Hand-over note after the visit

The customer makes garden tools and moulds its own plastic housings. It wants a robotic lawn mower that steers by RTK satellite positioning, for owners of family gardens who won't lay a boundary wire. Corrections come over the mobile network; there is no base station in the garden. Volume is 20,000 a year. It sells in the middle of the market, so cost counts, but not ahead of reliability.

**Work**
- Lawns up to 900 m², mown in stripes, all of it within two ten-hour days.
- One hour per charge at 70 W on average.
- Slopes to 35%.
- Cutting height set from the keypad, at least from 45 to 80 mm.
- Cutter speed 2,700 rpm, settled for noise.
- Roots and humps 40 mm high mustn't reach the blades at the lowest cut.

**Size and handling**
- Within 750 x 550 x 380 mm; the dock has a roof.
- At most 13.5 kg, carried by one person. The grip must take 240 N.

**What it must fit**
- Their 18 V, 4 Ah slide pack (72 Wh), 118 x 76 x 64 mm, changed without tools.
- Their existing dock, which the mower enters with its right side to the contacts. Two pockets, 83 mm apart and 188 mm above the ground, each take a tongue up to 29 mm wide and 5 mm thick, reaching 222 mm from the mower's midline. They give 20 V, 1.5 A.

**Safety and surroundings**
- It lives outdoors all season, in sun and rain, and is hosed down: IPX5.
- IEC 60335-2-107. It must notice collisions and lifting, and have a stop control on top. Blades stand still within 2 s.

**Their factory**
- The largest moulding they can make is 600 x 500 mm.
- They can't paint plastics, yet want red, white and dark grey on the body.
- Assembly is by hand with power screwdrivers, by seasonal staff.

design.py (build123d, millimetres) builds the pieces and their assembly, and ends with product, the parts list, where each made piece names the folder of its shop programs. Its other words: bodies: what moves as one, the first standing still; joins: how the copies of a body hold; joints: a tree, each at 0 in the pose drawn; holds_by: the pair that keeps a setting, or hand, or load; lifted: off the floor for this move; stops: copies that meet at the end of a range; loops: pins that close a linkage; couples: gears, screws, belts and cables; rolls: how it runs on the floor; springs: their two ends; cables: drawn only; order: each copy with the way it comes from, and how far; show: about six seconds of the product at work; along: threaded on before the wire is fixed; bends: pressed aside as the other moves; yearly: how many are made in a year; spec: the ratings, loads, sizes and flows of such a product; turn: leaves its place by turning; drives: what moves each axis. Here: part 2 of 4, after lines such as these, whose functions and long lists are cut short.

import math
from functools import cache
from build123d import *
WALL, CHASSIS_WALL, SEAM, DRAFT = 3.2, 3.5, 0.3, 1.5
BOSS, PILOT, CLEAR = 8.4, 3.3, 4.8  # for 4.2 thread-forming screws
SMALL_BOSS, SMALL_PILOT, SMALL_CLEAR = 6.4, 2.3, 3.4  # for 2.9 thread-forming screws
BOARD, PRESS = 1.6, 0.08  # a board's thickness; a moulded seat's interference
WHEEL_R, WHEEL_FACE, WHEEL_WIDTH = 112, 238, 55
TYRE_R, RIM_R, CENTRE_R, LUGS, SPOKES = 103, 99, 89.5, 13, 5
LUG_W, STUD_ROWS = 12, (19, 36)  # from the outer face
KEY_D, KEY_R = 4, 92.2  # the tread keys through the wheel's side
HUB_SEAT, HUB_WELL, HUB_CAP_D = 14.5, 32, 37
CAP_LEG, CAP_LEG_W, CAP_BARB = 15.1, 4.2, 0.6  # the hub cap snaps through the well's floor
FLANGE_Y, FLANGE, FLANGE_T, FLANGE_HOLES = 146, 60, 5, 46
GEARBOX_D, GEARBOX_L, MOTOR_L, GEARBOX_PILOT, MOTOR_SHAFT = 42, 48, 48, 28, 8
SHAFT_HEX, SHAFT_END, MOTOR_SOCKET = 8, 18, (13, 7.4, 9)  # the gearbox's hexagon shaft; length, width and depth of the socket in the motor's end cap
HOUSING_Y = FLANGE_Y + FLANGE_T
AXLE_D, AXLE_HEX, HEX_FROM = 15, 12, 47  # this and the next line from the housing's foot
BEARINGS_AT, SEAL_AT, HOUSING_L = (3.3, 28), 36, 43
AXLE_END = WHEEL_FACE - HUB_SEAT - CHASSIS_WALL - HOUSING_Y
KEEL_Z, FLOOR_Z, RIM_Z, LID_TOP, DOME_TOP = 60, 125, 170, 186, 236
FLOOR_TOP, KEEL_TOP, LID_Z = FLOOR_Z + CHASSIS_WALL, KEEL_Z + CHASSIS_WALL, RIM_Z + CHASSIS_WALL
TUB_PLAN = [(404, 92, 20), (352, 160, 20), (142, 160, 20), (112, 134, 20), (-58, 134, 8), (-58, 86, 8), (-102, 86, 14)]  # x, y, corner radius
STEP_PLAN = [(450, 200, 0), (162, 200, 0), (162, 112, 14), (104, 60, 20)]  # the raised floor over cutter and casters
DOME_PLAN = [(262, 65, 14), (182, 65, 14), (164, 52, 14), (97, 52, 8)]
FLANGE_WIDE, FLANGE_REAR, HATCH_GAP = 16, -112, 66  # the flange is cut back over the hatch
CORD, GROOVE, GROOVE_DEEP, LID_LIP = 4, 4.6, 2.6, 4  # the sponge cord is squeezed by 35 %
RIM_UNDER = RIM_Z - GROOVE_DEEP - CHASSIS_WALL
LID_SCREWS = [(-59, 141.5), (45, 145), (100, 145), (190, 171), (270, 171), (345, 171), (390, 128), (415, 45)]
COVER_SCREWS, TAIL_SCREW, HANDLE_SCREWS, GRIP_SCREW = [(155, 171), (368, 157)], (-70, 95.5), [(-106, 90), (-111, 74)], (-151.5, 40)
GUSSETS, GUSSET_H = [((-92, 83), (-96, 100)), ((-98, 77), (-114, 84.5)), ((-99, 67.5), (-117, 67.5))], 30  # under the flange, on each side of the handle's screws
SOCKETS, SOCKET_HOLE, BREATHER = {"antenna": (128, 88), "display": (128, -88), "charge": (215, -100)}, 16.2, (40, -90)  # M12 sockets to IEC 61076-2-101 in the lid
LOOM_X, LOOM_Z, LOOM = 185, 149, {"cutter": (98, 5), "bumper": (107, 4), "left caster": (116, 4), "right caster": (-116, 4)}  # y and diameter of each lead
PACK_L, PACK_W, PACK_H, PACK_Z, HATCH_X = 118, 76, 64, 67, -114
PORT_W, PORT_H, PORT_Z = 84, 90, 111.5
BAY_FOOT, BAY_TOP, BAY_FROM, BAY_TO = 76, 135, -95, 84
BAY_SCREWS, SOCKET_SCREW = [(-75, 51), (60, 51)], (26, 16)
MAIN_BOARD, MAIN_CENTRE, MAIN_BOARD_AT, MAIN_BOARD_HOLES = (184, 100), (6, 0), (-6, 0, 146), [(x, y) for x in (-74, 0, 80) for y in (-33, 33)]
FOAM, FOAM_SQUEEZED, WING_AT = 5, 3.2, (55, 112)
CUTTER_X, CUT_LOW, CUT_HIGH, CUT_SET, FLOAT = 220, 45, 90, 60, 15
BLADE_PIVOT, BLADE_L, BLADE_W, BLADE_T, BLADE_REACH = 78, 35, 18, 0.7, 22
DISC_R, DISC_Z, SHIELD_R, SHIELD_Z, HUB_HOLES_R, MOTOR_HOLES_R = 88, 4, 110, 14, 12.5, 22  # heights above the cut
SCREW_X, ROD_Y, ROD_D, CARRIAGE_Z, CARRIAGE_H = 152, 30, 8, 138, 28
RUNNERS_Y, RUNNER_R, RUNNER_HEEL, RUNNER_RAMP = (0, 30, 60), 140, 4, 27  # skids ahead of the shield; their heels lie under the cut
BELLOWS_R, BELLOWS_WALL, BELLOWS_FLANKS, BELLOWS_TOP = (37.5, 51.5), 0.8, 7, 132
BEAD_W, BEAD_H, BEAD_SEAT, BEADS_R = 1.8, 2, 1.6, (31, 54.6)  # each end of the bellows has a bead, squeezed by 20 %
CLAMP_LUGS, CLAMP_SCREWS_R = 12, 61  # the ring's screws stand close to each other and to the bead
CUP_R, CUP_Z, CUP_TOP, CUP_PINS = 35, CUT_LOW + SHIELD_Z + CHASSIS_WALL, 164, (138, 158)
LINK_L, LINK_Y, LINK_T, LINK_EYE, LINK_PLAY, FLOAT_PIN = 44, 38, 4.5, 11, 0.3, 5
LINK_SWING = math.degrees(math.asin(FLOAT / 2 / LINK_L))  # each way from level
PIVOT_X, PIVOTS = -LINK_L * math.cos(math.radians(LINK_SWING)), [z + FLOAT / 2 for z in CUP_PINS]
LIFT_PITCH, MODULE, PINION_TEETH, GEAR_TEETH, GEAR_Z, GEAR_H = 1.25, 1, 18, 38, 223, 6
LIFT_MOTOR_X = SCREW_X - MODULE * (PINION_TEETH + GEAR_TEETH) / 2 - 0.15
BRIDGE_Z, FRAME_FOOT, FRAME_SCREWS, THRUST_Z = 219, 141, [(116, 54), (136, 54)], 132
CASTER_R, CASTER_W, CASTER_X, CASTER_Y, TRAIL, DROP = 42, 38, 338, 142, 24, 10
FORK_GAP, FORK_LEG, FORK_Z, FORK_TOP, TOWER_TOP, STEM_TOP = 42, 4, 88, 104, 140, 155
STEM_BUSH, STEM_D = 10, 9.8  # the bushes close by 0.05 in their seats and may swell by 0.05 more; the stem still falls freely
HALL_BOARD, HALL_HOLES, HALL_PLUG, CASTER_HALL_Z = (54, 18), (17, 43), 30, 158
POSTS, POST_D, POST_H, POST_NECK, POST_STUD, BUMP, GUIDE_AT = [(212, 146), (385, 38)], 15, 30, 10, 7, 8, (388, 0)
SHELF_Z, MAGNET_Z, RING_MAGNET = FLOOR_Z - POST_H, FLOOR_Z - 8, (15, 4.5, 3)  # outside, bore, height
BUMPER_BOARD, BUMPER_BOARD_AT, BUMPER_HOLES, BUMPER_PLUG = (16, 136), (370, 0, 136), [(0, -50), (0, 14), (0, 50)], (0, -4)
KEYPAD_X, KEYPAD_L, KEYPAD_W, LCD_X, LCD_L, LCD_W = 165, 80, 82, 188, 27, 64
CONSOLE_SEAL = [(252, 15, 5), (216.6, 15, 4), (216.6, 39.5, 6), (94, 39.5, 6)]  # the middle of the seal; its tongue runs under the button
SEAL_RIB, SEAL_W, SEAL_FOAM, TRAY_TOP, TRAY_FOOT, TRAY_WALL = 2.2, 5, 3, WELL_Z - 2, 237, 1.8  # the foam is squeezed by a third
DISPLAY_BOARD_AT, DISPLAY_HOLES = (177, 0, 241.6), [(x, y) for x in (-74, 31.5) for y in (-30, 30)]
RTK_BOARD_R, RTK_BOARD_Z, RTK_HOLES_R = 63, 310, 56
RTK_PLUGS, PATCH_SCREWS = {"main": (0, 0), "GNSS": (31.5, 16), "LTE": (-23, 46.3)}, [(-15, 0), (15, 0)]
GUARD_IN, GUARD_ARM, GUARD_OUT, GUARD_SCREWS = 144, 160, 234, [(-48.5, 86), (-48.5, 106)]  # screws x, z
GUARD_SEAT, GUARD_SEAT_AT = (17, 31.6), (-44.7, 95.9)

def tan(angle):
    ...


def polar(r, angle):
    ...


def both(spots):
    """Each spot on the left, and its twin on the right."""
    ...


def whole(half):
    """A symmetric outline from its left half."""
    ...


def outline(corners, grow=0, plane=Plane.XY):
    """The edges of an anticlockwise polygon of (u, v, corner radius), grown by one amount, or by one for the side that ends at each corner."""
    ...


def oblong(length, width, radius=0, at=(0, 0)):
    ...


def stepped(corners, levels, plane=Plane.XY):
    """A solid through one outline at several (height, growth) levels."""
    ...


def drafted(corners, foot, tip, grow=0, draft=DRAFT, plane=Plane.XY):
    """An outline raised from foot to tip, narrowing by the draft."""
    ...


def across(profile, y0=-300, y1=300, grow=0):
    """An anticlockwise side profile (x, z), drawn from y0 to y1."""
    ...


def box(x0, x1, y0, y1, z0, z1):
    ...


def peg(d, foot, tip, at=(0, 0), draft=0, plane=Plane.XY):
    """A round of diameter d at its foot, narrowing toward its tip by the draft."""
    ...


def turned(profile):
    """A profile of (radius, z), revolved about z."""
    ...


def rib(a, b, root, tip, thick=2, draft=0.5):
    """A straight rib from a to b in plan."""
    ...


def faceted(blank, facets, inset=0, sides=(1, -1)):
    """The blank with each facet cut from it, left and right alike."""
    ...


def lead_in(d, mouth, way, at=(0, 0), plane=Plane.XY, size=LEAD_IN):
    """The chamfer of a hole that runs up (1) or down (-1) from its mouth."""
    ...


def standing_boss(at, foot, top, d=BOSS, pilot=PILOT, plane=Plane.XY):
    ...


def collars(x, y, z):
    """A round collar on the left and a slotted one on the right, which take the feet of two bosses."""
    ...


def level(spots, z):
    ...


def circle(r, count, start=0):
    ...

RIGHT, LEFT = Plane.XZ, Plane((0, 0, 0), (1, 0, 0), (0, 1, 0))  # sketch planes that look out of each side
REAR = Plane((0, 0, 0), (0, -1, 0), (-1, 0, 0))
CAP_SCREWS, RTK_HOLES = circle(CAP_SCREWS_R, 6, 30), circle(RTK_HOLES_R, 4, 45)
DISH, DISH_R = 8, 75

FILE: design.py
@cache
def wheel_blank():
    """Face, dish and rim in one section."""
    w, inner, side = CHASSIS_WALL, -WHEEL_WIDTH + 3, -3.5
    well = HUB_WELL / 2
    return turned([(3.3, -HUB_SEAT), (well - 0.3, -HUB_SEAT), (well, -2), (well + 2.5, -2), (well + 2.7, -DISH), (DISH_R - 12, -DISH), (DISH_R, 0), (CENTRE_R, 0), (CENTRE_R + 0.1, side),
                   (RIM_R - 0.9, side), (RIM_R, inner), (RIM_R - w + 0.4, inner), (RIM_R - w - 0.9, side - w), (CENTRE_R - w, side - w), (CENTRE_R - w - 0.2, -w), (DISH_R + 0.9, -w), (DISH_R - 11.1, -DISH - w),
                   (well + 2.8, -DISH - w), (well + 2.6, -HUB_SEAT - w), (3.3, -HUB_SEAT - w)])


def hexagon(af):
    return circle(af / math.sqrt(3), 6)


def make_wheel_centre():
    seat, boss_end = -HUB_SEAT - CHASSIS_WALL, HOUSING_Y + HEX_FROM + 1 - WHEEL_FACE
    spoke = [rib((HUB_WELL / 2 + 2.8, 0), (35, 0), -DISH - 1, -0.8, 5.6, 7), *[rib((32, -s * 0.9), (70, s * 33.5), -DISH - 1, -0.8, 5.6, 7) for s in (1, -1)]]
    panel = drafted([(28, -12, 3), (66, -8, 3), (66, 8, 3), (28, 12, 3)], -DISH - 1, -DISH + 1.4, draft=10).rotate(Axis.Z, 180 / SPOKES)
    behind = turned([(0, -30), (90, -30), (90, -2), (DISH_R + 0.5, -2), (DISH_R - 11.5, -DISH - 2), (0, -DISH - 2)]).rotate(Axis.Z, 180)
    web = rib((8, 0), (RIM_R - 2, 0), 0, -WHEEL_WIDTH, 2.6) & turned([(8, seat + 1), (HUB_WELL / 2 + 1, seat + 1), (HUB_WELL / 2 + 1.5, -DISH - 1.5), (DISH_R - 11.5, -DISH - 1.5), (DISH_R + 0.5, -1.5),
                                                                   (CENTRE_R - 1.5, -1.5), (CENTRE_R - 1.5, -5), (RIM_R - 2.2, -5), (RIM_R - 2, -40), (70, -26), (30, -26), (8, boss_end + 2)])
    with BuildPart() as wheel:
        add(wheel_blank())
        add(peg(19.5, boss_end, seat + 1, draft=-1))
        with PolarLocations(0, SPOKES):
            add([*[bar - behind for bar in spoke], panel - behind])
        with PolarLocations(0, 2 * SPOKES, 90 / SPOKES):
            add(web)
        add(drafted(hexagon(AXLE_HEX + 0.1), seat, boss_end - 1, draft=0), mode=Mode.SUBTRACT)
        add(peg(6.6, seat - 1, 0), mode=Mode.SUBTRACT)
        with PolarLocations(0, 2):
            add(box(CAP_LEG - 2.4, CAP_LEG + 0.1, -CAP_LEG_W / 2 - 0.25, CAP_LEG_W / 2 + 0.25, seat - 0.5, 1 - HUB_SEAT), mode=Mode.SUBTRACT)
        add([peg(KEY_D, 1, -8, at) for at in circle(KEY_R, 2 * SPOKES)], mode=Mode.SUBTRACT)
    return wheel.part


LUG_PITCH = 360 / LUGS


def make_tread():
    inner, side = -WHEEL_WIDTH + 3, -3.5
    radial = Plane((0, 0, 0), (0, 1, 0), (1, 0, 0))  # looks out along x; its v is the wheel's z
    lug = lambda near, far: drafted([(TYRE_R - 2, -10), (WHEEL_R + 2, -7.2), (WHEEL_R + 2, 7.2), (TYRE_R - 2, 10)], near, far, draft=1)
    stud = lambda row: peg(13.5, TYRE_R - 1, WHEEL_R + 1, (0, -row), 15, radial)
    with BuildPart() as tread:
        with PolarLocations(0, LUGS, 90):
            add([lug(-LUG_W, 0), stud(STUD_ROWS[1])])
        with PolarLocations(0, LUGS, 90 + LUG_PITCH / 2):
            add([lug(LUG_W - WHEEL_WIDTH, -WHEEL_WIDTH), stud(STUD_ROWS[0])])
        add(peg(2 * WHEEL_R, 1, -60), mode=Mode.INTERSECT)
        add(turned([(CENTRE_R, 0), (TYRE_R, 0), (TYRE_R, -WHEEL_WIDTH), (RIM_R - 2.6, -WHEEL_WIDTH), (RIM_R - 2.6, inner), (RIM_R, inner), (RIM_R - 0.9, side), (CENTRE_R + 0.1, side)]))
        add([peg(KEY_D, side + 1, side - CHASSIS_WALL, at) for at in circle(KEY_R, 2 * SPOKES)])
    return tread.part


def make_hub_cap():
    r, hook = HUB_WELL / 2, -HUB_SEAT - CHASSIS_WALL - 0.1
    leg = [(CAP_LEG - 1.5, -1), (CAP_LEG - 1.2, hook - 3), (CAP_LEG - 0.4, hook - 3), (CAP_LEG + CAP_BARB, hook - 0.8), (CAP_LEG + CAP_BARB, hook), (CAP_LEG, hook), (CAP_LEG, -1)]
    with BuildPart() as cap:
        add(turned([(0, 0), (HUB_CAP_D / 2 - 0.8, 0), (HUB_CAP_D / 2, -0.8), (HUB_CAP_D / 2, -2), (r - 0.15, -2), (r - 0.32, -7), (r - 0.6, -8), (r - 1.7, -8), (r - 1.9, -2), (0, -2)]))
        with PolarLocations(0, 2):
            add(across(leg) & drafted(oblong(40, CAP_LEG_W), -1, hook - 4, draft=0.5))
    return cap.part


CASTERS = both([(CASTER_X, CASTER_Y)])
RODS = both([(SCREW_X, ROD_Y)])
FLANGE_SCREWS = [(u, v) for u, v, _ in oblong(FLANGE_HOLES, FLANGE_HOLES)]
WINGS = [(s * WING_AT[0], WING_AT[1]) for s in (1, -1)]
HALL_PLACES = [Location((x, y, CASTER_HALL_Z), -math.copysign(90, y)) for x, y in CASTERS]
HALL_POSTS = [tuple((place * Pos(x, 0, 0)).position) for place in HALL_PLACES for x in HALL_HOLES]
BUMPER_POSTS = [(BUMPER_BOARD_AT[0] + u, v, BUMPER_BOARD_AT[2]) for u, v in BUMPER_HOLES]
CLAMP_SCREWS, CLAMP_Z = circle(CLAMP_SCREWS_R, CLAMP_LUGS, 180 / CLAMP_LUGS), BELLOWS_TOP + BELLOWS_WALL
TURRET_R, ROD_FOOT, TOWER_RIBS = (BELLOWS_R[1] + 2, BELLOWS_R[1] + 6.6), FLOOR_TOP + 0.5, FLOOR_TOP + 6
INSERT_D, INSERT_L, GUIDE_TIP = 5, 8, SHELF_Z - WALL - 0.6  # brass insert M4


@cache
def tub_skin(inset=0):
    with BuildPart() as skin:
        add(drafted(whole(TUB_PLAN), RIM_Z + inset, KEEL_Z + inset, inset * tan(DRAFT) - inset))
        add(drafted(whole(STEP_PLAN), FLOOR_Z + inset, KEEL_Z - 5, inset, -2), mode=Mode.SUBTRACT)
    return skin.part


def flange_cut():
    return box(-130, FLANGE_REAR, -HATCH_GAP, HATCH_GAP, RIM_UNDER - 1, LID_Z + 1)


def through_flange():
    return both([*COVER_SCREWS, TAIL_SCREW, *HANDLE_SCREWS])


def port(grow, near, far, draft):
    return drafted(oblong(PORT_W, PORT_H, 4, (0, PORT_Z)), near, far, grow, draft, REAR)


def rod_seats(floor, mouth):
    """A round seat and a slot, each with a lead-in. The rods' ends dowel the whole lift to the tub."""
    d = ROD_D + 0.05
    return [peg(d, floor, mouth, RODS[0], -0.5), lead_in(d, mouth, -1, RODS[0], size=1), stepped(oblong(d, ROD_D + 1, 3, RODS[1]), [(floor, 0), (mouth - 1, 0.06), (mouth, 1)])]


def bead_groove(r, face, way):
    """For a bead of the bellows, sunk up (1) or down (-1) from the face that its web lies on."""
    floor = face + way * (BEAD_SEAT - BELLOWS_WALL)
    return ring(2 * (r + BEAD_W + 0.4), 2 * (r - 0.4), min(face, floor), max(face, floor))


def make_chassis_tub():
    plan, w, cutter, bush = whole(TUB_PLAN), CHASSIS_WALL, (CUTTER_X, 0), STEM_BUSH + 2 - PRESS
    with BuildPart() as tub:
        add(tub_skin())
        # Rim with the gasket's groove and the screw bosses
        rim = [(RIM_UNDER - 0.3, -1), (RIM_UNDER, GROOVE + 2.6), (RIM_Z - w - 0.3, GROOVE + 2.8), (RIM_Z - w, FLANGE_WIDE), (RIM_Z, FLANGE_WIDE)]
        add(stepped(plan, rim) - flange_cut())
        add([*[peg(BOSS, RIM_Z - 1, RIM_Z - 14, at, 1) for at in both(LID_SCREWS)], *[peg(10, RIM_Z - 1, RIM_UNDER, at) for at in through_flange()]])
        for (x0, y0), (x1, y1) in GUSSETS:
            for s in (1, -1):
                heading = math.degrees(math.atan2(s * (y1 - y0), x1 - x0))
                add(faceted(rib((x0, s * y0), (x1, s * y1), RIM_Z - 1, RIM_Z - GUSSET_H - 8, 2.8), [((x1, s * y1, RIM_UNDER), heading, -28)], sides=(1,)))
        # Collars and bosses for the wheel drives; a closed seat on which each guard's arm is keyed
        for side in (RIGHT, LEFT):
            up = 1 if side is RIGHT else -1
            add(peg(51, FLANGE_Y, 130, (0, up * WHEEL_R), -1, side))
            add([peg(BOSS, FLANGE_Y, 130, (u, up * WHEEL_R + v), -1, side) for u, v in FLANGE_SCREWS])
            seat = oblong(*GUARD_SEAT, 3, (GUARD_SEAT_AT[0], up * GUARD_SEAT_AT[1]))
            add(drafted(seat, GUARD_ARM - WALL, 129, 0, -1, side) - drafted(seat, GUARD_ARM - WALL, 132.8, -2.4, 0.5, side))
            add([peg(BOSS, GUARD_ARM - WALL, 130, (x, up * z), -0.75, side) for x, z in GUARD_SCREWS])
        # Battery port
        add([port(w, -HATCH_X, 98, -1), *[peg(10, -HATCH_X, 98, at, -1, REAR) for at in WINGS]])
        add(tub_skin(w), mode=Mode.SUBTRACT)
        add(drafted(plan, RIM_Z - GROOVE_DEEP, RIM_Z + 1, GROOVE, 0) - drafted(plan, RIM_Z - GROOVE_DEEP, RIM_Z + 1, 0, 0), mode=Mode.SUBTRACT)
        add([*[peg(PILOT, RIM_Z + 1, RIM_Z - 12, at) for at in both(LID_SCREWS)], *[lead_in(PILOT, RIM_Z, -1, at) for at in both(LID_SCREWS)], *[peg(CLEAR, RIM_Z + 1, RIM_UNDER - 1, at) for at in through_flange()]], mode=Mode.SUBTRACT)
        holes = [port(0, 95, 1 - HATCH_X, -0.5), *[peg(INSERT_D, -HATCH_X, 101.5, at, 0, REAR) for at in WINGS]]
        for side in (RIGHT, LEFT):
            up = 1 if side is RIGHT else -1
            holes += [peg(GEARBOX_D + 0.3, 127, FLANGE_Y - 1, (0, up * WHEEL_R), -0.5, side), peg(GEARBOX_D + 5.4, FLANGE_Y - 1.5, FLANGE_Y + 1, (0, up * WHEEL_R), 0, side)]
            holes += [hole for u, v in FLANGE_SCREWS for hole in (peg(PILOT, FLANGE_Y, FLANGE_Y - 14, (u, up * WHEEL_R + v), 0, side), lead_in(PILOT, FLANGE_Y, -1, (u, up * WHEEL_R + v), side))]
            holes += [peg(PILOT + 0.1, GUARD_ARM, 133, (x, up * z), 0.5, side) for x, z in GUARD_SCREWS]
        add(holes, mode=Mode.SUBTRACT)
        # Keel: battery rails, bosses and ribs
        add([rib((-99, y), (4, y), KEEL_TOP - 1, PACK_Z, 2.2) for y in (-25, 25)])
        add([rib((x, s * 58), (x, s * 131), KEEL_TOP - 1, KEEL_TOP + 14, 2.2) for x in (-36, 36, 90) for s in (1, -1)])
        add([standing_boss(at, KEEL_TOP, BAY_FOOT) for at in both([*BAY_SCREWS, SOCKET_SCREW])])
        # Raised floor: the bellows' turret, the lift's seats, caster towers, sensor posts, ribs
        add([peg(2 * TURRET_R[1], BELLOWS_TOP, FLOOR_TOP - 1, cutter, -1), *[peg(SMALL_BOSS + 0.6, CLAMP_Z, FLOOR_Z - 1, (CUTTER_X + u, v), -0.5) for u, v in CLAMP_SCREWS]])
        add([rib((x, s * y0), (x, s * 157.5), FLOOR_TOP - 1, FLOOR_TOP + 12, 2.2) for x, y0 in ((LOOM_X, 70), (240, 70)) for s in (1, -1)])
        add(rib((290, -157.5), (290, 157.5), FLOOR_TOP - 1, FLOOR_TOP + 12, 2.2))
        add([rib((290, y), (401.5, y), FLOOR_TOP - 1, FLOOR_TOP + 12, 2.2) for y in (-76, 76)])
        add([peg(15, THREAD_FROM, FLOOR_TOP - 1, (SCREW_X, 0), -1), *[peg(13, CARRIAGE_Z - 1.5, FLOOR_TOP - 1, at, -1) for at in RODS]])
        add([*[standing_boss(at, FLOOR_TOP, FRAME_FOOT) for at in both(FRAME_SCREWS)], *[peg(10, FLOOR_Z + 12.5, FLOOR_TOP - 1, at, -1) for at in both(POSTS)]])
        add([*[peg(18, TOWER_TOP, FLOOR_TOP - 1, at, -1) for at in CASTERS], *[peg(18, FORK_TOP + 1, FLOOR_Z + 1, at, -1) for at in CASTERS]])
        for x, y in CASTERS:  # ribs over and gussets under the floor brace each tower
            out = math.copysign(1, y)
            lengthwise, crosswise, slanted = ((290, y), (361.5, y)), ((x, out * 99), (x, out * 157.5)), ((x - 21, y - out * 42), (x + 7, y + out * 14))
            add([rib(*line, FLOOR_TOP - 1, TOWER_RIBS, 2.4) for line in (lengthwise, crosswise)])
            add([rib(*line, FLOOR_Z + 1, FORK_TOP, 2.8) & peg(17, FORK_TOP + 3, FLOOR_Z + 1, (x, y), -60) for line in (lengthwise, slanted)])
        # Combs into which the leads are wedged
        add([rib((LOOM_X, near), (LOOM_X, far), FLOOR_TOP - 1, LOOM_Z + 6, 2.6) for near, far in ((91, 122), (-110, -122))])
        add([drafted(oblong(8, d - 0.4, 0, (LOOM_X, y)), LOOM_Z - 5, LOOM_Z + 7, draft=-3) for y, d in LOOM.values()], mode=Mode.SUBTRACT)
        add([peg(SMALL_BOSS + 0.6, z, FLOOR_TOP - 1, (x, y), -1.5) for x, y, z in HALL_POSTS + BUMPER_POSTS])
        # The pin that limits the bumper's travel
        add([peg(BOSS, GUIDE_TIP, FLOOR_Z + 1, GUIDE_AT, -0.5), *[rib(*[(GUIDE_AT[0] + s * u, s * v) for s in (1, -1)], FLOOR_Z + 1, SHELF_Z + 3, 2.6) for u, v in ((7, 0), (0, 7))]])
        holes = [peg(2 * TURRET_R[0], BELLOWS_TOP, FLOOR_Z - 1, cutter, -1), Pos(*cutter) * bead_groove(BEADS_R[1], BELLOWS_TOP, -1), *[peg(SMALL_PILOT, CLAMP_Z, CLAMP_Z - 7, (CUTTER_X + u, v)) for u, v in CLAMP_SCREWS]]
        holes += [peg(JOURNAL + 2 - PRESS, THRUST_Z, FLOOR_Z + 2, (SCREW_X, 0)), peg(12.2, THRUST_Z, THREAD_FROM, (SCREW_X, 0), -4)]  # the bush's seat, and the pocket that centres the thrust washer
        holes += [*rod_seats(ROD_FOOT, CARRIAGE_Z - 1.5), *[peg(INSERT_D, FLOOR_Z, FLOOR_Z + 10, at) for at in both(POSTS)]]
        holes += [hole for at in CASTERS for hole in (peg(bush, FORK_TOP, TOWER_TOP + 1, at), lead_in(bush, TOWER_TOP, -1, at), lead_in(bush, FORK_TOP + 1, 1, at))]
        holes += [*[peg(SMALL_PILOT, z, z - 9, (x, y)) for x, y, z in HALL_POSTS + BUMPER_POSTS], *[peg(4.6, FLOOR_Z, z - 11, (x, y), 1.5) for x, y, z in HALL_POSTS]]
        add([*holes, peg(PILOT + 0.1, GUIDE_TIP, GUIDE_TIP + 14, GUIDE_AT, 0.5), peg(5.4, FLOOR_TOP, GUIDE_TIP + 16.5, GUIDE_AT, 1.5)], mode=Mode.SUBTRACT)
    return tub.part


@cache
def lid_skin(inset=0):
    field = [(396, 89, 16), (348, 152, 16), (145, 152, 16), (115, 126, 20), (-48, 126, 10)]
    with BuildPart() as skin:
        add(drafted(whole(field), LID_TOP - inset, RIM_Z - inset + 0.5, -inset, -5))
        add(drafted(whole(DOME_PLAN), DOME_TOP - inset, LID_TOP - inset - 1, -inset, -2))
    return skin.part


def make_chassis_lid():
    plan, under, lip = whole(TUB_PLAN), LID_TOP - CHASSIS_WALL, -CHASSIS_WALL - 0.4
    with BuildPart() as lid:
        add([drafted(plan, RIM_Z, LID_Z, FLANGE_WIDE, 0) - flange_cut(), lid_skin()])
        add([*[peg(15, RIM_Z, LID_Z, at) for at in both(COVER_SCREWS[:1])], *collars(*COVER_SCREWS[0], LID_Z)])
        add(lid_skin(CHASSIS_WALL), mode=Mode.SUBTRACT)
        # The lip that finds the tub's wall before the lid meets the cord
        add(stepped(plan, [(RIM_Z - LID_LIP, lip - 1), (RIM_Z - LID_LIP + 2, lip - 0.1), (RIM_Z + 1, lip)]) - drafted(plan, RIM_Z - LID_LIP, RIM_Z + 1, lip - 2.2, 1))
        add([rib((20, -124), (20, 124), under + 1, under - 8), *[rib((x, -150), (x, 150), under + 1, under - 8) for x in (275, 325)]])
        add([peg(CLEAR, RIM_Z - 1, LID_Z + 1, at) for at in [*both(LID_SCREWS), *through_flange()]], mode=Mode.SUBTRACT)
        add([*[peg(SOCKET_HOLE, under - 1, LID_TOP + 1, at) for at in SOCKETS.values()], peg(12, under - 1, LID_TOP + 1, BREATHER)], mode=Mode.SUBTRACT)
    return lid.part


BAY_INSIDE = PACK_W / 2 + 0.4


@cache
def bay_skin(inset=0):
    plan = [(BAY_TO, BAY_INSIDE + CHASSIS_WALL, 6), (BAY_FROM - 20, BAY_INSIDE + CHASSIS_WALL, 0)]
    return drafted(whole(plan), BAY_TOP - inset, BAY_FOOT - inset, -inset, -1)


def bay_openings():
    """The open rear, and the way out for the battery's lead."""
    lead = drafted([(13, BAY_FOOT - 20), (11, BAY_FOOT + 20, 5), (-11, BAY_FOOT + 20, 5), (-13, BAY_FOOT - 20)], -BAY_TO + 6, -BAY_TO - 40, draft=0, plane=REAR)
    return [across([(-130, 60), (BAY_FROM, 60), (BAY_FROM + 4, 170), (-130, 170)], -90, 90), lead]


def make_battery_bay():
    x, _, z = MAIN_BOARD_AT
    with BuildPart() as bay:
        add(bay_skin())
        add([drafted(oblong(16, 2 * v + 14, 6, (u, 0)), BAY_FOOT, BAY_FOOT + CHASSIS_WALL) for u, v in BAY_SCREWS])
        add([bay_skin(CHASSIS_WALL), *bay_openings()], mode=Mode.SUBTRACT)
        add([standing_boss((x + u, v), BAY_TOP, z, SMALL_BOSS, SMALL_PILOT) for u, v in MAIN_BOARD_HOLES])
        add([peg(CLEAR, BAY_FOOT - 1, BAY_FOOT + 4, at) for at in both(BAY_SCREWS)], mode=Mode.SUBTRACT)
    return bay.part


HATCH_IN = FOAM_SQUEEZED - HATCH_X
HATCH_OUT = HATCH_IN + WALL
HATCH, HATCH_SKIRT, GASKET = (130, 106), 103, (PORT_W + 12, PORT_H + 8, 4)
HATCH_RELIEF_Z, HATCH_RELIEF, HATCH_RELIEF_RAMP = 156, 7, 45  # where the skirt is cut back under the tub's rim, and how far
GASKET_BAR, GASKET_BAR_W = PACK_Z + PACK_H / 2 - PORT_Z, 5
GASKET_WINDOWS = [oblong(PORT_W - 4, high - low, 3, (0, (low + high) / 2)) for low, high in ((2 - PORT_H / 2, GASKET_BAR - GASKET_BAR_W / 2), (GASKET_BAR + GASKET_BAR_W / 2, PORT_H / 2 - 2))]


def hatch_relief(reach):
    edge, foot = HATCH_SKIRT + HATCH_RELIEF, HATCH_SKIRT - 1
    ramp = HATCH_RELIEF_Z - (edge - foot) / tan(HATCH_RELIEF_RAMP)
    return stepped([(ramp, foot), (PORT_Z + reach, foot), (PORT_Z + reach, edge), (HATCH_RELIEF_Z, edge)], [(-reach, 0), (reach, 0)], Plane.YZ)


def make_battery_hatch():
    """Its deep skirt keeps it flat on the gasket between the two screws. Its z points to the rear."""
    plan = oblong(*HATCH, 8, (0, PORT_Z))
    with BuildPart() as hatch:
        add(drafted(plan, HATCH_SKIRT, HATCH_OUT))
        fillet(hatch.faces().sort_by(Axis.Z)[-1].edges(), 2)
        add([drafted(plan, HATCH_SKIRT, HATCH_IN, -WALL), hatch_relief(HATCH[0])], mode=Mode.SUBTRACT)
        fillet(hatch.faces().filter_by(Plane.XY).sort_by(Axis.Z)[-2].edges(), 1)
        add([rib((x, PORT_Z - 44), (x, PORT_Z + 44), HATCH_OUT - 1, HATCH_OUT + 4.5, 2.4, 2) for x in (-22, 0, 22)])
        add([peg(9, HATCH_IN + 1, -HATCH_X, at, 1) for at in WINGS])
        add([peg(4.4, HATCH_SKIRT, HATCH_OUT + 1, at) for at in WINGS], mode=Mode.SUBTRACT)
    return hatch.part


def make_hatch_gasket():
    """Closed-cell foam. Its frame seals the port, and its bar presses the pack home. Drawn free."""
    with BuildPart() as gasket:
        with BuildSketch():
            RectangleRounded(*GASKET)
        extrude(amount=FOAM)
        add([drafted(window, 0, FOAM, draft=0) for window in GASKET_WINDOWS], mode=Mode.SUBTRACT)
    return gasket.part


WING_BOLT, WING_BOLT_Z = 16, 3  # the bolt's length, and how far its head lies inside the wing


def make_hatch_wing():
    with BuildPart() as wing:
        add(across([(-25, 1, 1), (22, 1, 1), (26, 20, 3), (11, 22, 6), (-24, 12, 3)], -2, 2))
        add(turned([(0, 0), (5.8, 0), (5.8, 6), (3, 8.5), (0, 8.5)]))
        add(make_hex_bolt(WING_BOLT).moved(Pos(0, 0, WING_BOLT_Z)), mode=Mode.SUBTRACT)
    return wing.part


# ---- Wheel drive. z points outward from the gearbox's flange.

BEARING_D, BEARING_W, LIP_SEAL_D, LIP_SEAL_W, HOUSING_FLANGE = 28, 7, 26, 7, 4  # bearing 6902, lip seal 15 x 26 x 7
AXLE_FROM, COLLAR_D, AXLE_THREAD = BEARINGS_AT[0], 17.5, 13
AXLE_SOCKET, SOCKET_DRILL, SOCKET_END = SHAFT_HEX + 0.15, SHAFT_HEX + 0.2, SHAFT_END + 1.5  # the socket floats on the gearbox's shaft, which so carries torque alone
PILOT_L, PILOT_SEAL = 3, (1.5, 1.15)  # the O-ring round the gearbox's pilot: cord, and depth of its recess
BEARING_SEAT, SHOULDER = BEARING_D - 0.01, BEARINGS_AT[1] + BEARING_W  # K7
FACE_STOCK, BORE_STOCK = 0.4, 0.25
# One bore takes both bearings and the gearbox's pilot, which shuts them in with 0.3 of end play: radius and z
HOUSING_BORE = [(BEARING_D / 2 + 2, 0), (BEARING_D / 2 + 2, PILOT_SEAL[1]), (BEARING_SEAT / 2 + 0.4, PILOT_SEAL[1]), (BEARING_SEAT / 2, PILOT_SEAL[1] + 0.7), (BEARING_SEAT / 2, SHOULDER), (LIP_SEAL_D / 2, SHOULDER), (LIP_SEAL_D / 2, HOUSING_L)]


def axle_housing_blank():
    """As cast, with stock on the flange and in the bore."""
    mouth, seal = BEARING_D / 2 - BORE_STOCK, LIP_SEAL_D / 2
    waist = mouth - (SHOULDER + FACE_STOCK) * tan(1.5)
    with BuildPart() as blank:
        add(drafted(oblong(FLANGE, FLANGE, 7), -FACE_STOCK, HOUSING_FLANGE, draft=2))
        add(peg(BEARING_D + 7.5, HOUSING_FLANGE, HOUSING_L, draft=1.5))
        fillet(blank.faces().filter_by(Plane.XY).sort_by(Axis.Z)[1].inner_wires()[0].edges(), 1.5)
        with PolarLocations(0, 4):
            add(rib((15, 0), (29, 0), HOUSING_FLANGE - 1, 21, 3, 1.5) & across([(14, 0), (28, 0), (27.8, 6), (14, 20)], -5, 5))
        fillet(blank.edges(Select.NEW), 0.8)
        add(turned([(0, -FACE_STOCK), (mouth, -FACE_STOCK), (waist, SHOULDER - 0.5), (seal - 0.65, SHOULDER - 0.5), (seal - 0.25, HOUSING_L - 1.4), (seal + 0.6, HOUSING_L), (0, HOUSING_L)]), mode=Mode.SUBTRACT)
        add([peg(CLEAR, -FACE_STOCK, HOUSING_FLANGE, at, -3) for at in FLANGE_SCREWS], mode=Mode.SUBTRACT)
    return blank.part


def make_axle_housing():
    with BuildPart() as housing:
        add(axle_housing_blank())
        add([box(-FLANGE, FLANGE, -FLANGE, FLANGE, -1, 0), turned([(0, 0), *HOUSING_BORE, (0, HOUSING_L)])], mode=Mode.SUBTRACT)
    return housing.part


def make_axle():
    """A bearing is pressed against each side of its collar."""
    r, collar, near, far = AXLE_D / 2, COLLAR_D / 2, BEARINGS_AT[0] + BEARING_W, BEARINGS_AT[1]
    drill, core_end = SOCKET_DRILL / 2, AXLE_END - AXLE_THREAD - 2
    with BuildPart() as axle:
        add(turned([(0, AXLE_FROM), (r - 0.5, AXLE_FROM), (r, AXLE_FROM + 0.5), (r, near), (collar, near), (collar, far), (r, far),
                    (r, HEX_FROM - 1.5), (r - 0.5, HEX_FROM), (r - 0.5, AXLE_END - 1.2), (r - 1.7, AXLE_END), (0, AXLE_END)]))
        add(peg(20, HEX_FROM, AXLE_END) - drafted(hexagon(AXLE_HEX), HEX_FROM, AXLE_END, draft=0), mode=Mode.SUBTRACT)
        add(turned([(0, AXLE_FROM), (drill + 1, AXLE_FROM), (drill, AXLE_FROM + 1), (drill, SOCKET_END + 3), (0, SOCKET_END + 4.5)]), mode=Mode.SUBTRACT)
        add(drafted(hexagon(AXLE_SOCKET), AXLE_FROM, SOCKET_END, draft=0), mode=Mode.SUBTRACT)
        add(turned([(0, core_end - 0.9), (2.5, core_end), (2.5, core_end + 2), (3, core_end + 2), (3, AXLE_END), (0, AXLE_END)]), mode=Mode.SUBTRACT)
    return axle.part


# ---- Casters. z is the swivel's axis

FORK_PROFILE = [(15, FORK_Z + 3, 0), (-15, FORK_Z + 3, 0), (-39, CASTER_R - 10, 6), (-17, CASTER_R - 10, 8), (14.5, 80, 0)]
CASTER_PIN, HUB_HALF, STEM_FOOT, MAGNET_SEAT = 8, 21.4, FORK_Z + 3, 4.1
PIN_GRIP = FORK_GAP / 2 + FORK_LEG + 1.1
STEM_CLIP, STEM_GROOVE, STEM_GROOVE_W = TOWER_TOP + 1 + DROP, 8, 1.05  # E-clip DIN 6799


def fork_slot():
    return drafted(oblong(120, FORK_GAP), FORK_Z, 20, draft=-1)


def make_caster_fork():
    with BuildPart() as fork:
        add(drafted(oblong(120, FORK_GAP + 2 * FORK_LEG), FORK_Z + 3, 20, draft=-1))
        add(across(FORK_PROFILE), mode=Mode.INTERSECT)
        add(fork_slot(), mode=Mode.SUBTRACT)
        add(peg(16.5, FORK_TOP, FORK_Z + 1, draft=-1))
        add(rib((0, -25), (0, 25), FORK_Z + 2, FORK_TOP, 2.6) & faceted(box(-5, 5, -30, 30, FORK_Z, FORK_TOP), [((0, 24, FORK_Z + 3), 90, 55)]))
        add([make_caster_stem(), peg(CASTER_PIN + 0.1, -30, 30, (-TRAIL, CASTER_R), plane=RIGHT)], mode=Mode.SUBTRACT)
    return fork.part


def make_caster_stem():
    r, groove = STEM_D / 2, STEM_GROOVE / 2
    with BuildPart() as stem:
        add(turned([(0, STEM_FOOT), (r - 0.5, STEM_FOOT), (r, STEM_FOOT + 0.5), (r, STEM_CLIP), (groove, STEM_CLIP), (groove, STEM_CLIP + STEM_GROOVE_W), (r, STEM_CLIP + STEM_GROOVE_W),
                    (r, STEM_TOP - 0.5), (r - 0.5, STEM_TOP), (MAGNET_SEAT / 2, STEM_TOP), (MAGNET_SEAT / 2, STEM_TOP - 2), (0, STEM_TOP - 2)]))
    return stem.part


def make_caster_shell():
    """Half a caster wheel; two are welded on z = 0."""
    half, wall = CASTER_W / 2, 2.6
    with BuildPart() as shell:
        with BuildSketch(Plane.XZ):
            Polygon((0, 0), (CASTER_R, 0), (CASTER_R - 0.4, half), (0, half), align=None)
        revolve(axis=Axis.Z)
        fillet(shell.faces().sort_by(Axis.Z)[-1].edges(), 13)
        offset(amount=-wall, openings=shell.faces().sort_by(Axis.Z)[0])
        add([peg(13.5, 0, half - 1, draft=-1), peg(13, HUB_HALF, half - 1, draft=-1)])
        with PolarLocations(0, 6, 30):
            add(rib((6, 0), (CASTER_R - 2, 0), half, 0, 1.8) & across([(5, 1), (CASTER_R - 1.5, 1), (CASTER_R - 2, 9), (CASTER_R - 6, 15), (CASTER_R - 13, half - 1.5), (5, half - 1.5)], -3, 3))
        add([peg(3.4, 0, half - 1, (0, 25), -0.75), peg(5.6, 0, half - 1, (0, -25), -0.75)])  # a spigot and a socket locate the halves
        add(peg(2.9, 0, -3, (0, 25), 3))
        add([peg(CASTER_PIN + 0.25, HUB_HALF, 0, draft=-0.6), peg(3.1, 0, half - wall, (0, -25), 0.75)], mode=Mode.SUBTRACT)
    return shell.part


# ---- Cutter lift. Carriage, cup and shield are built about the cutter's axis at the lowest cut.

BRIDGE_TOP, LIFT_STOP = BRIDGE_Z + CHASSIS_WALL, CARRIAGE_Z + CARRIAGE_H + CUT_HIGH - CUT_LOW + 1.5
LIFT_MOTOR_SCREWS = [(LIFT_MOTOR_X, s * 8.5) for s in (1, -1)]

ROD_L, ROD_SOCKET, JOURNAL, JOURNAL_FLAT, NUT_D, NUT_H = 100, ROD_D - 0.05, 6, 5.3, 12, 12
ROD_TOP, JOURNAL_TURNED = ROD_FOOT + ROD_L, JOURNAL - 0.1  # the screw's bushes close by 0.06 in their moulded seats
SCREW_FOOT, THREAD_FROM, THREAD_TO, SCREW_SHOULDER, SCREW_CLIP, SCREW_TOP = FLOOR_TOP + 0.5, THRUST_Z + 2, 206, BRIDGE_Z - 1.6, GEAR_Z + GEAR_H, GEAR_Z + GEAR_H + 2.5


@cache
def frame_skin(inset=0):
    return drafted(oblong(64, 90, 6, (137, 0)), BRIDGE_TOP - inset, FRAME_FOOT - inset, -inset, -1)


def frame_opening():
    return across([(144, FRAME_FOOT - 10), (190, FRAME_FOOT - 10), (190, BRIDGE_Z - 4), (164, BRIDGE_Z - 4), (149, 204)], -50, 50)


def lift_frame_blank():
    """As moulded, before the rods' sockets."""
    with BuildPart() as blank:
        add(frame_skin())
        add(drafted(oblong(34, 2 * FRAME_SCREWS[0][1] + 14, 5, (126, 0)), FRAME_FOOT, FRAME_FOOT + CHASSIS_WALL))
        add([frame_skin(CHASSIS_WALL), frame_opening()], mode=Mode.SUBTRACT)
        add([*[peg(14, ROD_TOP, BRIDGE_TOP - 1, at, -1) for at in RODS], *[peg(14, LIFT_STOP, BRIDGE_Z + 1, at, -1) for at in RODS]])
        holes = [peg(JOURNAL + 2 - PRESS, BRIDGE_Z - 1, BRIDGE_TOP + 1, (SCREW_X, 0)), lead_in(JOURNAL + 2 - PRESS, BRIDGE_Z, 1, (SCREW_X, 0)), peg(7.1, BRIDGE_Z - 1, BRIDGE_TOP + 1, (LIFT_MOTOR_X, 0))]
        add([*holes, *[lead_in(ROD_SOCKET - 0.8, LIFT_STOP, 1, at, size=1) for at in RODS], *[peg(CLEAR, FRAME_FOOT - 1, FRAME_FOOT + 4, at) for at in both(FRAME_SCREWS)]], mode=Mode.SUBTRACT)
        with Locations(*level(LIFT_MOTOR_SCREWS, BRIDGE_TOP)):
            CounterSinkHole(1.7, 3.36, 4, 90)
    return blank.part


def make_lift_frame():
    """The rods are pressed flush into its reamed sockets, so that the whole lift is built on it."""
    with BuildPart() as frame:
        add(lift_frame_blank())
        add([peg(ROD_SOCKET, LIFT_STOP, ROD_TOP, at) for at in RODS], mode=Mode.SUBTRACT)
    return frame.part


CARRIAGE_MID = sum(PIVOTS) / 2
CARRIAGE_SEATS = [*[((x - CUTTER_X, y), ROD_D + 2, CARRIAGE_Z + CARRIAGE_H) for x, y in RODS], ((SCREW_X - CUTTER_X, 0), NUT_D - 0.1, CARRIAGE_MID + CHASSIS_WALL / 2)]  # place, diameter, top; H7 for the bushes, which are sold oversize


def carriage_blank():
    """As moulded, before its holes. Each cheek has a nose between the links: the upper link rests on it, and the lower one meets it at the top of the float."""
    low, mid, high, x = CARRIAGE_Z, CARRIAGE_MID, CARRIAGE_Z + CARRIAGE_H, SCREW_X - CUTTER_X
    rods, eye, half, back, shoulder = both([(x, ROD_Y)]), LINK_EYE / 2, (PIVOTS[1] - PIVOTS[0]) / 2, PIVOT_X - 12, mid + 7
    nose = [(PIVOT_X + u, half - eye / math.cos(math.radians(LINK_SWING)) - u * tan(LINK_SWING)) for u in (eye, 20)]
    cheek = [(back, mid), (back + 0.3, mid - half - eye), (PIVOT_X + eye - 0.2, mid - half - eye, 5), *[(u, mid - w) for u, w in nose], *[(u, mid + w) for u, w in nose[::-1]],
             (PIVOT_X + eye - 0.2, mid + half + eye, 5), (PIVOT_X - eye + 0.2, mid + half + eye, 5), (PIVOT_X - eye, shoulder), (back + 0.15, shoulder)]
    with BuildPart() as blank:
        add(drafted(whole([(PIVOT_X + 4, LINK_Y + 1), (back + 1, LINK_Y + 1), (x - 10, ROD_Y + 8, 6)]), mid - CHASSIS_WALL / 2, mid + CHASSIS_WALL / 2, draft=0))
        add([*[peg(14.5, end, mid, at, -0.75) for at in rods for end in (low, high)], peg(NUT_D + 5.5, low, mid, (x, 0), -1), rib((x, -ROD_Y), (x, ROD_Y), mid, low + 1, 2.8)])
        for side in (1, -1):
            plan = oblong(60, LINK_T, 0, (PIVOT_X, side * (LINK_Y + LINK_T / 2)))
            add(stepped(plan, [(mid - 20, -20 * tan(0.5)), (mid, 0), (mid + 20, -20 * tan(0.5))]) & across(cheek))
            add([rib((x + 3, side * (ROD_Y + 3)), (back + 2.5, side * (LINK_Y + 1.8)), mid, end, 3.5) for end in (low + 3, shoulder - 0.5)])
        add([*[lead_in(d - 0.8, low, 1, at, size=0.9) for at, d, _ in CARRIAGE_SEATS], *[lead_in(d - 0.8, top, -1, at, size=0.9) for at, d, top in CARRIAGE_SEATS[:2]]], mode=Mode.SUBTRACT)
    return blank.part


def make_carriage():
    with BuildPart() as carriage:
        add(carriage_blank())
        add([peg(d, CARRIAGE_Z, top, at) for at, d, top in CARRIAGE_SEATS], mode=Mode.SUBTRACT)
        add([peg(FLOAT_PIN + 0.05, -50, 50, (PIVOT_X, z), plane=RIGHT) for z in PIVOTS], mode=Mode.SUBTRACT)
    return carriage.part


def float_link_blank():
    """A yoke round the cup, built level about its rear pin. Two of them keep the cutter upright as it floats."""
    eye, hub, outer = LINK_EYE / 2, LINK_Y - LINK_PLAY, LINK_Y + LINK_T
    arm = [(-eye - 1, hub - LINK_T), (8, hub - LINK_T), (14, LINK_Y), (LINK_L + eye + 1, LINK_Y), (LINK_L + eye + 1, outer), (11.5, outer), (7, hub), (-eye - 1, hub)]
    with BuildPart() as link:
        add([stepped(plan, [(-eye - 1, -(eye + 1) * tan(0.5)), (0, 0), (eye + 1, -(eye + 1) * tan(0.5))]) for plan in (arm, [(u, -v) for u, v in arm[::-1]])])
        with BuildSketch(RIGHT):
            SlotCenterPoint((LINK_L / 2, 0), (0, 0), LINK_EYE)
        extrude(amount=outer + 1, both=True, mode=Mode.INTERSECT)
        add(peg(LINK_EYE - 1, 1 - hub, hub - 1, plane=RIGHT))
        add(drafted(whole([(24, LINK_Y + 1), (12, LINK_Y + 1), (3, hub - 3)]), -1.5, 1.5, draft=0) - peg(2 * CUP_R + 5, -2, 2, (LINK_L, 0)))
    return link.part


def make_float_link():
    with BuildPart() as link:
        add(float_link_blank())
        add([peg(FLOAT_PIN + 0.05, -50, 50, (u, 0), plane=RIGHT) for u in (0, LINK_L)], mode=Mode.SUBTRACT)
    return link.part


def make_lift_screw():
    """M8, self-locking, between two journals; the upper one has a flat for the gear."""
    r, journal = 4, JOURNAL_TURNED / 2
    with BuildPart() as screw:
        add(turned([(0, SCREW_FOOT), (journal - 0.8, SCREW_FOOT), (journal, SCREW_FOOT + 0.8), (journal, THREAD_FROM), (r - 0.6, THREAD_FROM), (r, THREAD_FROM + 0.6), (r, SCREW_SHOULDER), (journal, SCREW_SHOULDER),
                    (journal, SCREW_CLIP), (2, SCREW_CLIP), (2, SCREW_CLIP + 0.75), (journal, SCREW_CLIP + 0.75), (journal, SCREW_TOP - 0.8), (journal - 0.8, SCREW_TOP), (0, SCREW_TOP)]))
        add(box(JOURNAL_FLAT - journal, 5, -5, 5, GEAR_Z, SCREW_TOP), mode=Mode.SUBTRACT)
    return screw.part


def make_lift_nut():
    r = NUT_D / 2
    with BuildPart() as nut:
        add(turned([(4, -2), (r + 1.5, -2), (r + 1.5, 0), (r, 0), (r, NUT_H - 0.5), (r - 0.5, NUT_H), (4, NUT_H)]))
    return nut.part


def d_section(d, flat, z0, z1):
    """A round of diameter d with one flat, which looks along x."""
    return peg(d, z0, z1) - box(flat - d / 2, d, -d, d, min(z0, z1), max(z0, z1))


@cache
def spur_gear(teeth, height):
    """Involute teeth of 20 degrees, with 0.1 of backlash; a tooth lies on x."""
    pitch = MODULE * teeth / 2
    base, tip, root = pitch * math.cos(math.radians(20)), pitch + MODULE, pitch - 1.25 * MODULE
    involute = lambda r: math.degrees(math.tan(a := math.acos(min(base / r, 1))) - a)
    half = lambda r: 90 / teeth - math.degrees(0.05 / pitch) + involute(pitch) - involute(r)
    start = max(base, root + 0.15)
    with BuildLine() as tooth:
        for side in (-1, 1):
            ThreePointArc(*[polar(r, side * half(r)) for r in (start, (start + tip) / 2, tip)])
            Line(polar(root, side * half(start)), polar(start, side * half(start)))
        Line(polar(tip, -half(tip)), polar(tip, half(tip)))
        Line(polar(root, half(start)), polar(root, 360 / teeth - half(start)))
    with BuildPart() as gear:
        extrude(Face(Wire([edge.rotate(Axis.Z, 360 * k / teeth) for k in range(teeth) for edge in tooth.edges()])), amount=height, dir=(0, 0, 1))
    return gear.part


def make_lift_gear():
    with BuildPart() as gear:
        add(spur_gear(GEAR_TEETH, GEAR_H))
        add(turned([(5.8, 2.5), (15, 2.5), (15.2, GEAR_H), (5.6, GEAR_H)]), mode=Mode.SUBTRACT)
        add(d_section(JOURNAL_TURNED + 0.07, JOURNAL_FLAT + 0.08, 0, GEAR_H), mode=Mode.SUBTRACT)
    return gear.part


def make_lift_pinion():
    with BuildPart() as pinion:
        add(spur_gear(PINION_TEETH, GEAR_H).rotate(Axis.Z, 180 / PINION_TEETH))
        add(turned([(4.4, 2.5), (6, 2.5), (6.1, GEAR_H), (4.3, GEAR_H)]), mode=Mode.SUBTRACT)
        add(d_section(3.92, 3.44, 0, GEAR_H), mode=Mode.SUBTRACT)
    return pinion.part


# ---- Cutter

CUP_SCREWS, SHIELD_SCREWS, DISC_SCREWS = circle(MOTOR_HOLES_R, 3), circle(MOTOR_HOLES_R, 3, 60), circle(HUB_HOLES_R, 3, 60)
BLADE_PIVOTS, BLADE_GAP = circle(BLADE_PIVOT, 3), 1.1
MOTOR_SEAL, MOTOR_SEAL_DEEP = (50, 2), 1.5  # O-ring round the motor's screws: bore and cord
DISC_TOP, HUB_TOP, HUB_FOOT, HUB_BORE, HUB_FLAT = DISC_Z + CHASSIS_WALL, 12, 1, MOTOR_SHAFT + 0.08, MOTOR_SHAFT - 0.92


def cup_notch():
    """The way out for the blade motor's lead."""
    return drafted(oblong(16, 9, 0, (CUP_R, 0)), CUP_TOP - 17, CUP_TOP + 1, draft=-3).rotate(Axis.Z, 45)


def make_motor_cup():
    wall, grow, floor, seal = 2.6, (CUP_TOP - CUP_Z) * tan(0.5), CUP_Z + CHASSIS_WALL, MOTOR_SEAL[0] / 2
    with BuildPart() as cup:
        add(peg(2 * CUP_R, CUP_Z, CUP_TOP, draft=-0.5))
        add(drafted(oblong(12, 2 * (LINK_Y - LINK_PLAY), 1.5), CUP_TOP, CUP_PINS[0] - 6, draft=0.5))  # pads for the links' eyes
        add([peg(2 * (CUP_R + grow - wall), CUP_TOP, floor, draft=0.5), cup_notch()], mode=Mode.SUBTRACT)
        add([peg(FLOAT_PIN + 0.2, -50, 50, (0, z), plane=RIGHT) for z in CUP_PINS], mode=Mode.SUBTRACT)
        add(turned([(seal, floor - MOTOR_SEAL_DEEP), (seal + 2.7, floor - MOTOR_SEAL_DEEP), (seal + 2.7, floor), (seal, floor)]), mode=Mode.SUBTRACT)
        add([ring(2 * CUP_R + 1, 2 * (BEADS_R[0] - 0.4), CUP_Z, CUP_Z + BELLOWS_WALL), bead_groove(BEADS_R[0], CUP_Z + BELLOWS_WALL, 1)], mode=Mode.SUBTRACT)  # the shield clamps the bellows in here
        add([peg(22.1, CUP_Z - 1, CUP_Z + 4), *[peg(4.4, CUP_Z - 1, CUP_Z + 4, at) for at in CUP_SCREWS + SHIELD_SCREWS]], mode=Mode.SUBTRACT)
    return cup.part


BELLOWS_FOOT = CUT_SET + SHIELD_Z + CHASSIS_WALL


def bellows_line(offset=0):
    """The middle of its wall from the lower bead to the upper one, or the line that lies so far outside it."""
    (small, large), low, high = BELLOWS_R, BELLOWS_FOOT + BELLOWS_WALL / 2, BELLOWS_TOP + BELLOWS_WALL / 2
    folds = [(large if k % 2 else small, low + (high - low) * k / BELLOWS_FLANKS) for k in range(BELLOWS_FLANKS + 1)]
    points = [Vector(*p) for p in [(BEADS_R[0], low), *folds, (BEADS_R[1] + BEAD_W, high)]]
    normals = [(b - a).normalized().rotate(Axis.Z, -90) for a, b in zip(points, points[1:])]
    mitres = [normals[0], *[(a + b) / (1 + a.dot(b)) for a, b in zip(normals, normals[1:])], normals[-1]]
    return [tuple(point + mitre * offset)[:2] for point, mitre in zip(points, mitres)]


def make_cutter_bellows():
    """Clamped to the tub and to the cup, it folds to 10 mm and draws out to 70, and takes under 3 N of the cutter's weight. The beads are drawn free."""
    (inner, outer), top = BEADS_R, BELLOWS_TOP + BELLOWS_WALL
    with BuildPart() as bellows:
        add(turned([*bellows_line(BELLOWS_WALL / 2), *bellows_line(-BELLOWS_WALL / 2)[::-1]]))
        add([ring(2 * (inner + BEAD_W), 2 * inner, BELLOWS_FOOT, BELLOWS_FOOT + BEAD_H), ring(2 * (outer + BEAD_W), 2 * outer, top - BEAD_H, top)])
    return bellows.part


CLAMP_T, CLAMP_LUG_D = 3, 8


def make_bellows_ring():
    """Its lugs stop on the tub's bosses, which sets the bead's squeeze."""
    top = CLAMP_Z + CLAMP_T
    with BuildPart() as clamp:
        add(peg(2 * (TURRET_R[1] + 1.6), CLAMP_Z, top, draft=2))
        add([peg(CLAMP_LUG_D, CLAMP_Z, top, at, 2) for at in CLAMP_SCREWS])
        add([peg(2 * (TURRET_R[0] - 1), CLAMP_Z, top, draft=-2), *[peg(SMALL_CLEAR, CLAMP_Z, top, at) for at in CLAMP_SCREWS]], mode=Mode.SUBTRACT)
    return clamp.part


def runner_room():
    """The round body from which the runners are cut: a heel under the rim, a ramp, and a back that meets the shield's top."""
    heel, nose = SHIELD_R + 1, (RUNNER_R - SHIELD_R - 1) * tan(RUNNER_RAMP) - RUNNER_HEEL
    return turned([(SHIELD_R - 2.5, -RUNNER_HEEL), (heel, -RUNNER_HEEL), (RUNNER_R, nose), (RUNNER_R - 0.1, nose + 3), (SHIELD_R - 13, SHIELD_Z + CHASSIS_WALL - 0.5), (SHIELD_R - 3.5, 7.5), (SHIELD_R - 2.8, 3)]).rotate(Axis.Z, 180)


def make_blade_shield():
    """Heights are from the cut. The collar and the disc's ring make a labyrinth."""
    under, top = SHIELD_Z, SHIELD_Z + CHASSIS_WALL
    with BuildPart() as shield:
        add(turned([(8, under), (27, under), (27.2, 9), (28.8, 9), (29, under), (SHIELD_R - 13, under), (SHIELD_R - 4.5, 8), (SHIELD_R - 3, 3), (SHIELD_R, 3), (SHIELD_R - 2, 9.6), (SHIELD_R - 12, top), (8, top)]))
        add([rib((60, y), (RUNNER_R + 1, y), -RUNNER_HEEL, top, 3.4) & runner_room() for y in sorted({s * y for y in RUNNERS_Y for s in (1, -1)})])
        add([*[peg(4.4, under - 1, top + 1, at) for at in SHIELD_SCREWS], *[peg(8.2, under - 1, top + 1, at) for at in CUP_SCREWS]], mode=Mode.SUBTRACT)
    return shield.part


def make_disc_hub():
    with BuildPart() as hub:
        add(turned([(0, HUB_FOOT), (7.3, HUB_FOOT), (7.5, DISC_TOP - 0.5), (8, DISC_TOP), (17, DISC_TOP), (16.8, HUB_TOP), (0, HUB_TOP)]))
        add([d_section(HUB_BORE, HUB_FLAT, 0, HUB_TOP + 1), *[peg(4, DISC_TOP, HUB_TOP, at) for at in DISC_SCREWS]], mode=Mode.SUBTRACT)
    return hub.part


def make_blade_disc():
    with BuildPart() as disc:
        add(turned([(7.6, DISC_Z), (DISC_R - 2, DISC_Z), (DISC_R - 0.2, DISC_Z + 2), (DISC_R, HUB_TOP), (DISC_R - 2.4, HUB_TOP), (DISC_R - 2.7, DISC_TOP), (33, DISC_TOP), (32.8, HUB_TOP), (31.2, HUB_TOP), (31, DISC_TOP), (8.3, DISC_TOP), (7.6, DISC_TOP - 0.7)]))
        with PolarLocations(0, 3):
            add([peg(10, DISC_Z + 1, BLADE_GAP, (BLADE_PIVOT, 0), 2), peg(10, DISC_Z + 1, 11, (BLADE_PIVOT, 0), 2), rib((32, 0), (BLADE_PIVOT - 4, 0), DISC_TOP - 1, 10.5)])
        add([*[peg(INSERT_D, 0, 12, at) for at in BLADE_PIVOTS], *[peg(4.4, DISC_Z - 1, DISC_TOP + 1, at) for at in DISC_SCREWS]], mode=Mode.SUBTRACT)
    return disc.part


BLADE_HOLE, BLADE_BEVEL = 5.3, 25


def make_blade():
    half, land = BLADE_W / 2, BLADE_T / tan(BLADE_BEVEL)
    with BuildPart() as blade:
        with BuildSketch(Plane.YZ.offset(BLADE_REACH - BLADE_L)):
            Polygon((-half, 0), (half, 0), (half - land, BLADE_T), (land - half, BLADE_T), align=None)
        extrude(amount=BLADE_L)
        Hole(BLADE_HOLE / 2)
    return blade.part


# ---- Circuit boards

HALL_CENTRE = (HALL_BOARD[0] / 2 - 6, 0)  # the sensor lies on the origin


def bare_board(length, width, holes, centre=(0, 0)):
    with BuildPart() as board:
        with BuildSketch():
            with Locations(centre):
                RectangleRounded(length, width, 3) if width else Circle(length / 2)
            with Locations(*holes):
                Circle(1.6, mode=Mode.SUBTRACT)
        extrude(amount=BOARD)
    return board.part


def make_main_board():
    return bare_board(*MAIN_BOARD, MAIN_BOARD_HOLES, MAIN_CENTRE)


DISPLAY_PLAN, DISPLAY_INSET = whole([(x - DISPLAY_BOARD_AT[0], y, r) for x, y, r in CONSOLE_SEAL]), SEAL_W / 2 + 0.6


def make_display_board():
    with BuildPart() as board:
        add(drafted(DISPLAY_PLAN, 0, BOARD, -DISPLAY_INSET, 0))
        with Locations(*DISPLAY_HOLES):
            Hole(1.6)
    return board.part


def make_positioning_board():
    return bare_board(2 * RTK_BOARD_R, 0, RTK_HOLES + PATCH_SCREWS)


def make_hall_board():
    return bare_board(*HALL_BOARD, [(x, 0) for x in HALL_HOLES], HALL_CENTRE)


def make_bumper_board():
    return bare_board(*BUMPER_BOARD, BUMPER_HOLES)


WINDOW, WINDOW_T = (LCD_L + 4, LCD_W + 4, 2), 0.8


def make_display_window():
    with BuildPart() as window:
        with BuildSketch():
            RectangleRounded(*WINDOW)
        extrude(amount=WINDOW_T)
    return window.part


# ---- Bought parts, drawn simply


def ring(outer, bore, z0, z1):
    return turned([(bore / 2, z0), (outer / 2, z0), (outer / 2, z1), (bore / 2, z1)])


def headed_screw(d, length, head_d, head_h, socket, shoulder=None):
    """The head bears on z = 0 and the shank points down. shoulder: its diameter and length."""
    r, edge = d / 2, min(0.45 * head_h, 1.2)
    shank = [(r, -shoulder[1]), (shoulder[0] / 2, -shoulder[1]), (shoulder[0] / 2, 0)] if shoulder else [(r, 0)]
    with BuildPart() as screw:
        add(turned([(0, -length), (r - 0.4, -length), (r, 0.4 - length), *shank, (head_d / 2, 0), (head_d / 2, head_h - edge), (head_d / 2 - edge, head_h), (0, head_h)]))
        add(drafted(hexagon(socket), head_h, 0.4 * head_h, draft=0), mode=Mode.SUBTRACT)
    return screw.part


def make_housing_screw():
    return headed_screw(4.2, 13, 8, 3.4, 3.4)


def make_long_housing_screw():
    return headed_screw(4.2, 22, 8, 3.4, 3.4)


def make_board_screw():
    return headed_screw(2.9, 9.5, 5.5, 2.4, 2.4)


def make_button_screw(d, length):
    head_d, head_h, socket = {3: (5.7, 1.65, 2), 4: (7.6, 2.2, 2.5), 6: (10.5, 3.3, 4)}[d]
    return headed_screw(d, length, head_d, head_h, socket)


def make_blade_screw():
    return headed_screw(4, 8, 10, 2, 2.5, (5, BLADE_GAP))


def make_lift_motor_screw():
    return turned([(0, -8), (1.5, -8), (1.5, -1.86), (3.36, 0), (0, 0)]) - drafted(hexagon(2), 0, -1.3, draft=0)


def make_hex_bolt(length):
    return peg(4, 0, -length) + drafted(hexagon(7), 0, 2.8, draft=0)


def make_electrode_nut():
    return drafted(hexagon(5.5), 0, 2.4, draft=0) + peg(5.2, 2.4, 4, draft=14) - peg(3, 0, 4)


def make_ring_terminal():
    return (peg(6, 0, 0.8) + box(-2, 2, -12, 0, 0, 0.8)) - peg(3.2, 0, 1)


def make_e_clip(groove, outer, thick):
    return ring(outer, groove, 0, thick) - box(0, outer, -0.41 * groove, 0.41 * groove, 0, thick)


def make_inner_ring():
    r = AXLE_D / 2
    return turned([(r + 0.3, 0), (9.6, 0), (9.6, BEARING_W), (r + 0.3, BEARING_W), (r, BEARING_W - 0.3), (r, 0.3)])


def make_flanged_bush(bore, length, flange_d):
    """The flange stands on z = 0 and the body goes down."""
    r, outer = bore / 2 + 0.03, bore / 2 + 1
    return turned([(r + 0.25, 1), (r, 0.75), (r, 1 - length), (outer - 0.4, 1 - length), (outer, 1.6 - length), (outer, 0), (flange_d / 2, 0), (flange_d / 2, 1)])


def make_lip_seal():
    r, outer, w = AXLE_D / 2, LIP_SEAL_D / 2, LIP_SEAL_W
    return turned([(r + 1.5, w), (r, 2), (r + 2.2, 0.6), (r + 2.2, 5), (outer - 1.5, 5), (outer - 1.5, 0), (outer, 0), (outer, w)])


def make_caster_cap():
    """Stands on the tower's ribs, and shuts the stem's way into the tub."""
    r, top = 8.9, STEM_TOP + 0.6
    return turned([(r + 0.3, TOWER_RIBS), (r + 1.3, TOWER_RIBS), (r + 1.3, top), (r, top + 1.2), (0, top + 1.2), (0, top), (r, top), (r, TOWER_RIBS + 0.6)])


def make_o_ring(bore, cord):
    return Solid.make_torus((bore + cord) / 2, cord / 2)


def make_lid_gasket():
    path = Wire(outline(whole(TUB_PLAN), GROOVE / 2))
    with BuildPart() as gasket:
        with BuildSketch(Plane(path @ 0, z_dir=path % 0)):
            Circle(CORD / 2)
        sweep(path=path)
    return gasket.part


def make_grommet():
    w = CHASSIS_WALL
    return turned([(2, 2), (2, -w - 2.5), (6.8, -w - 2.5), (8, -w), (7, -w), (7, 0), (9, 0), (9, 2)])
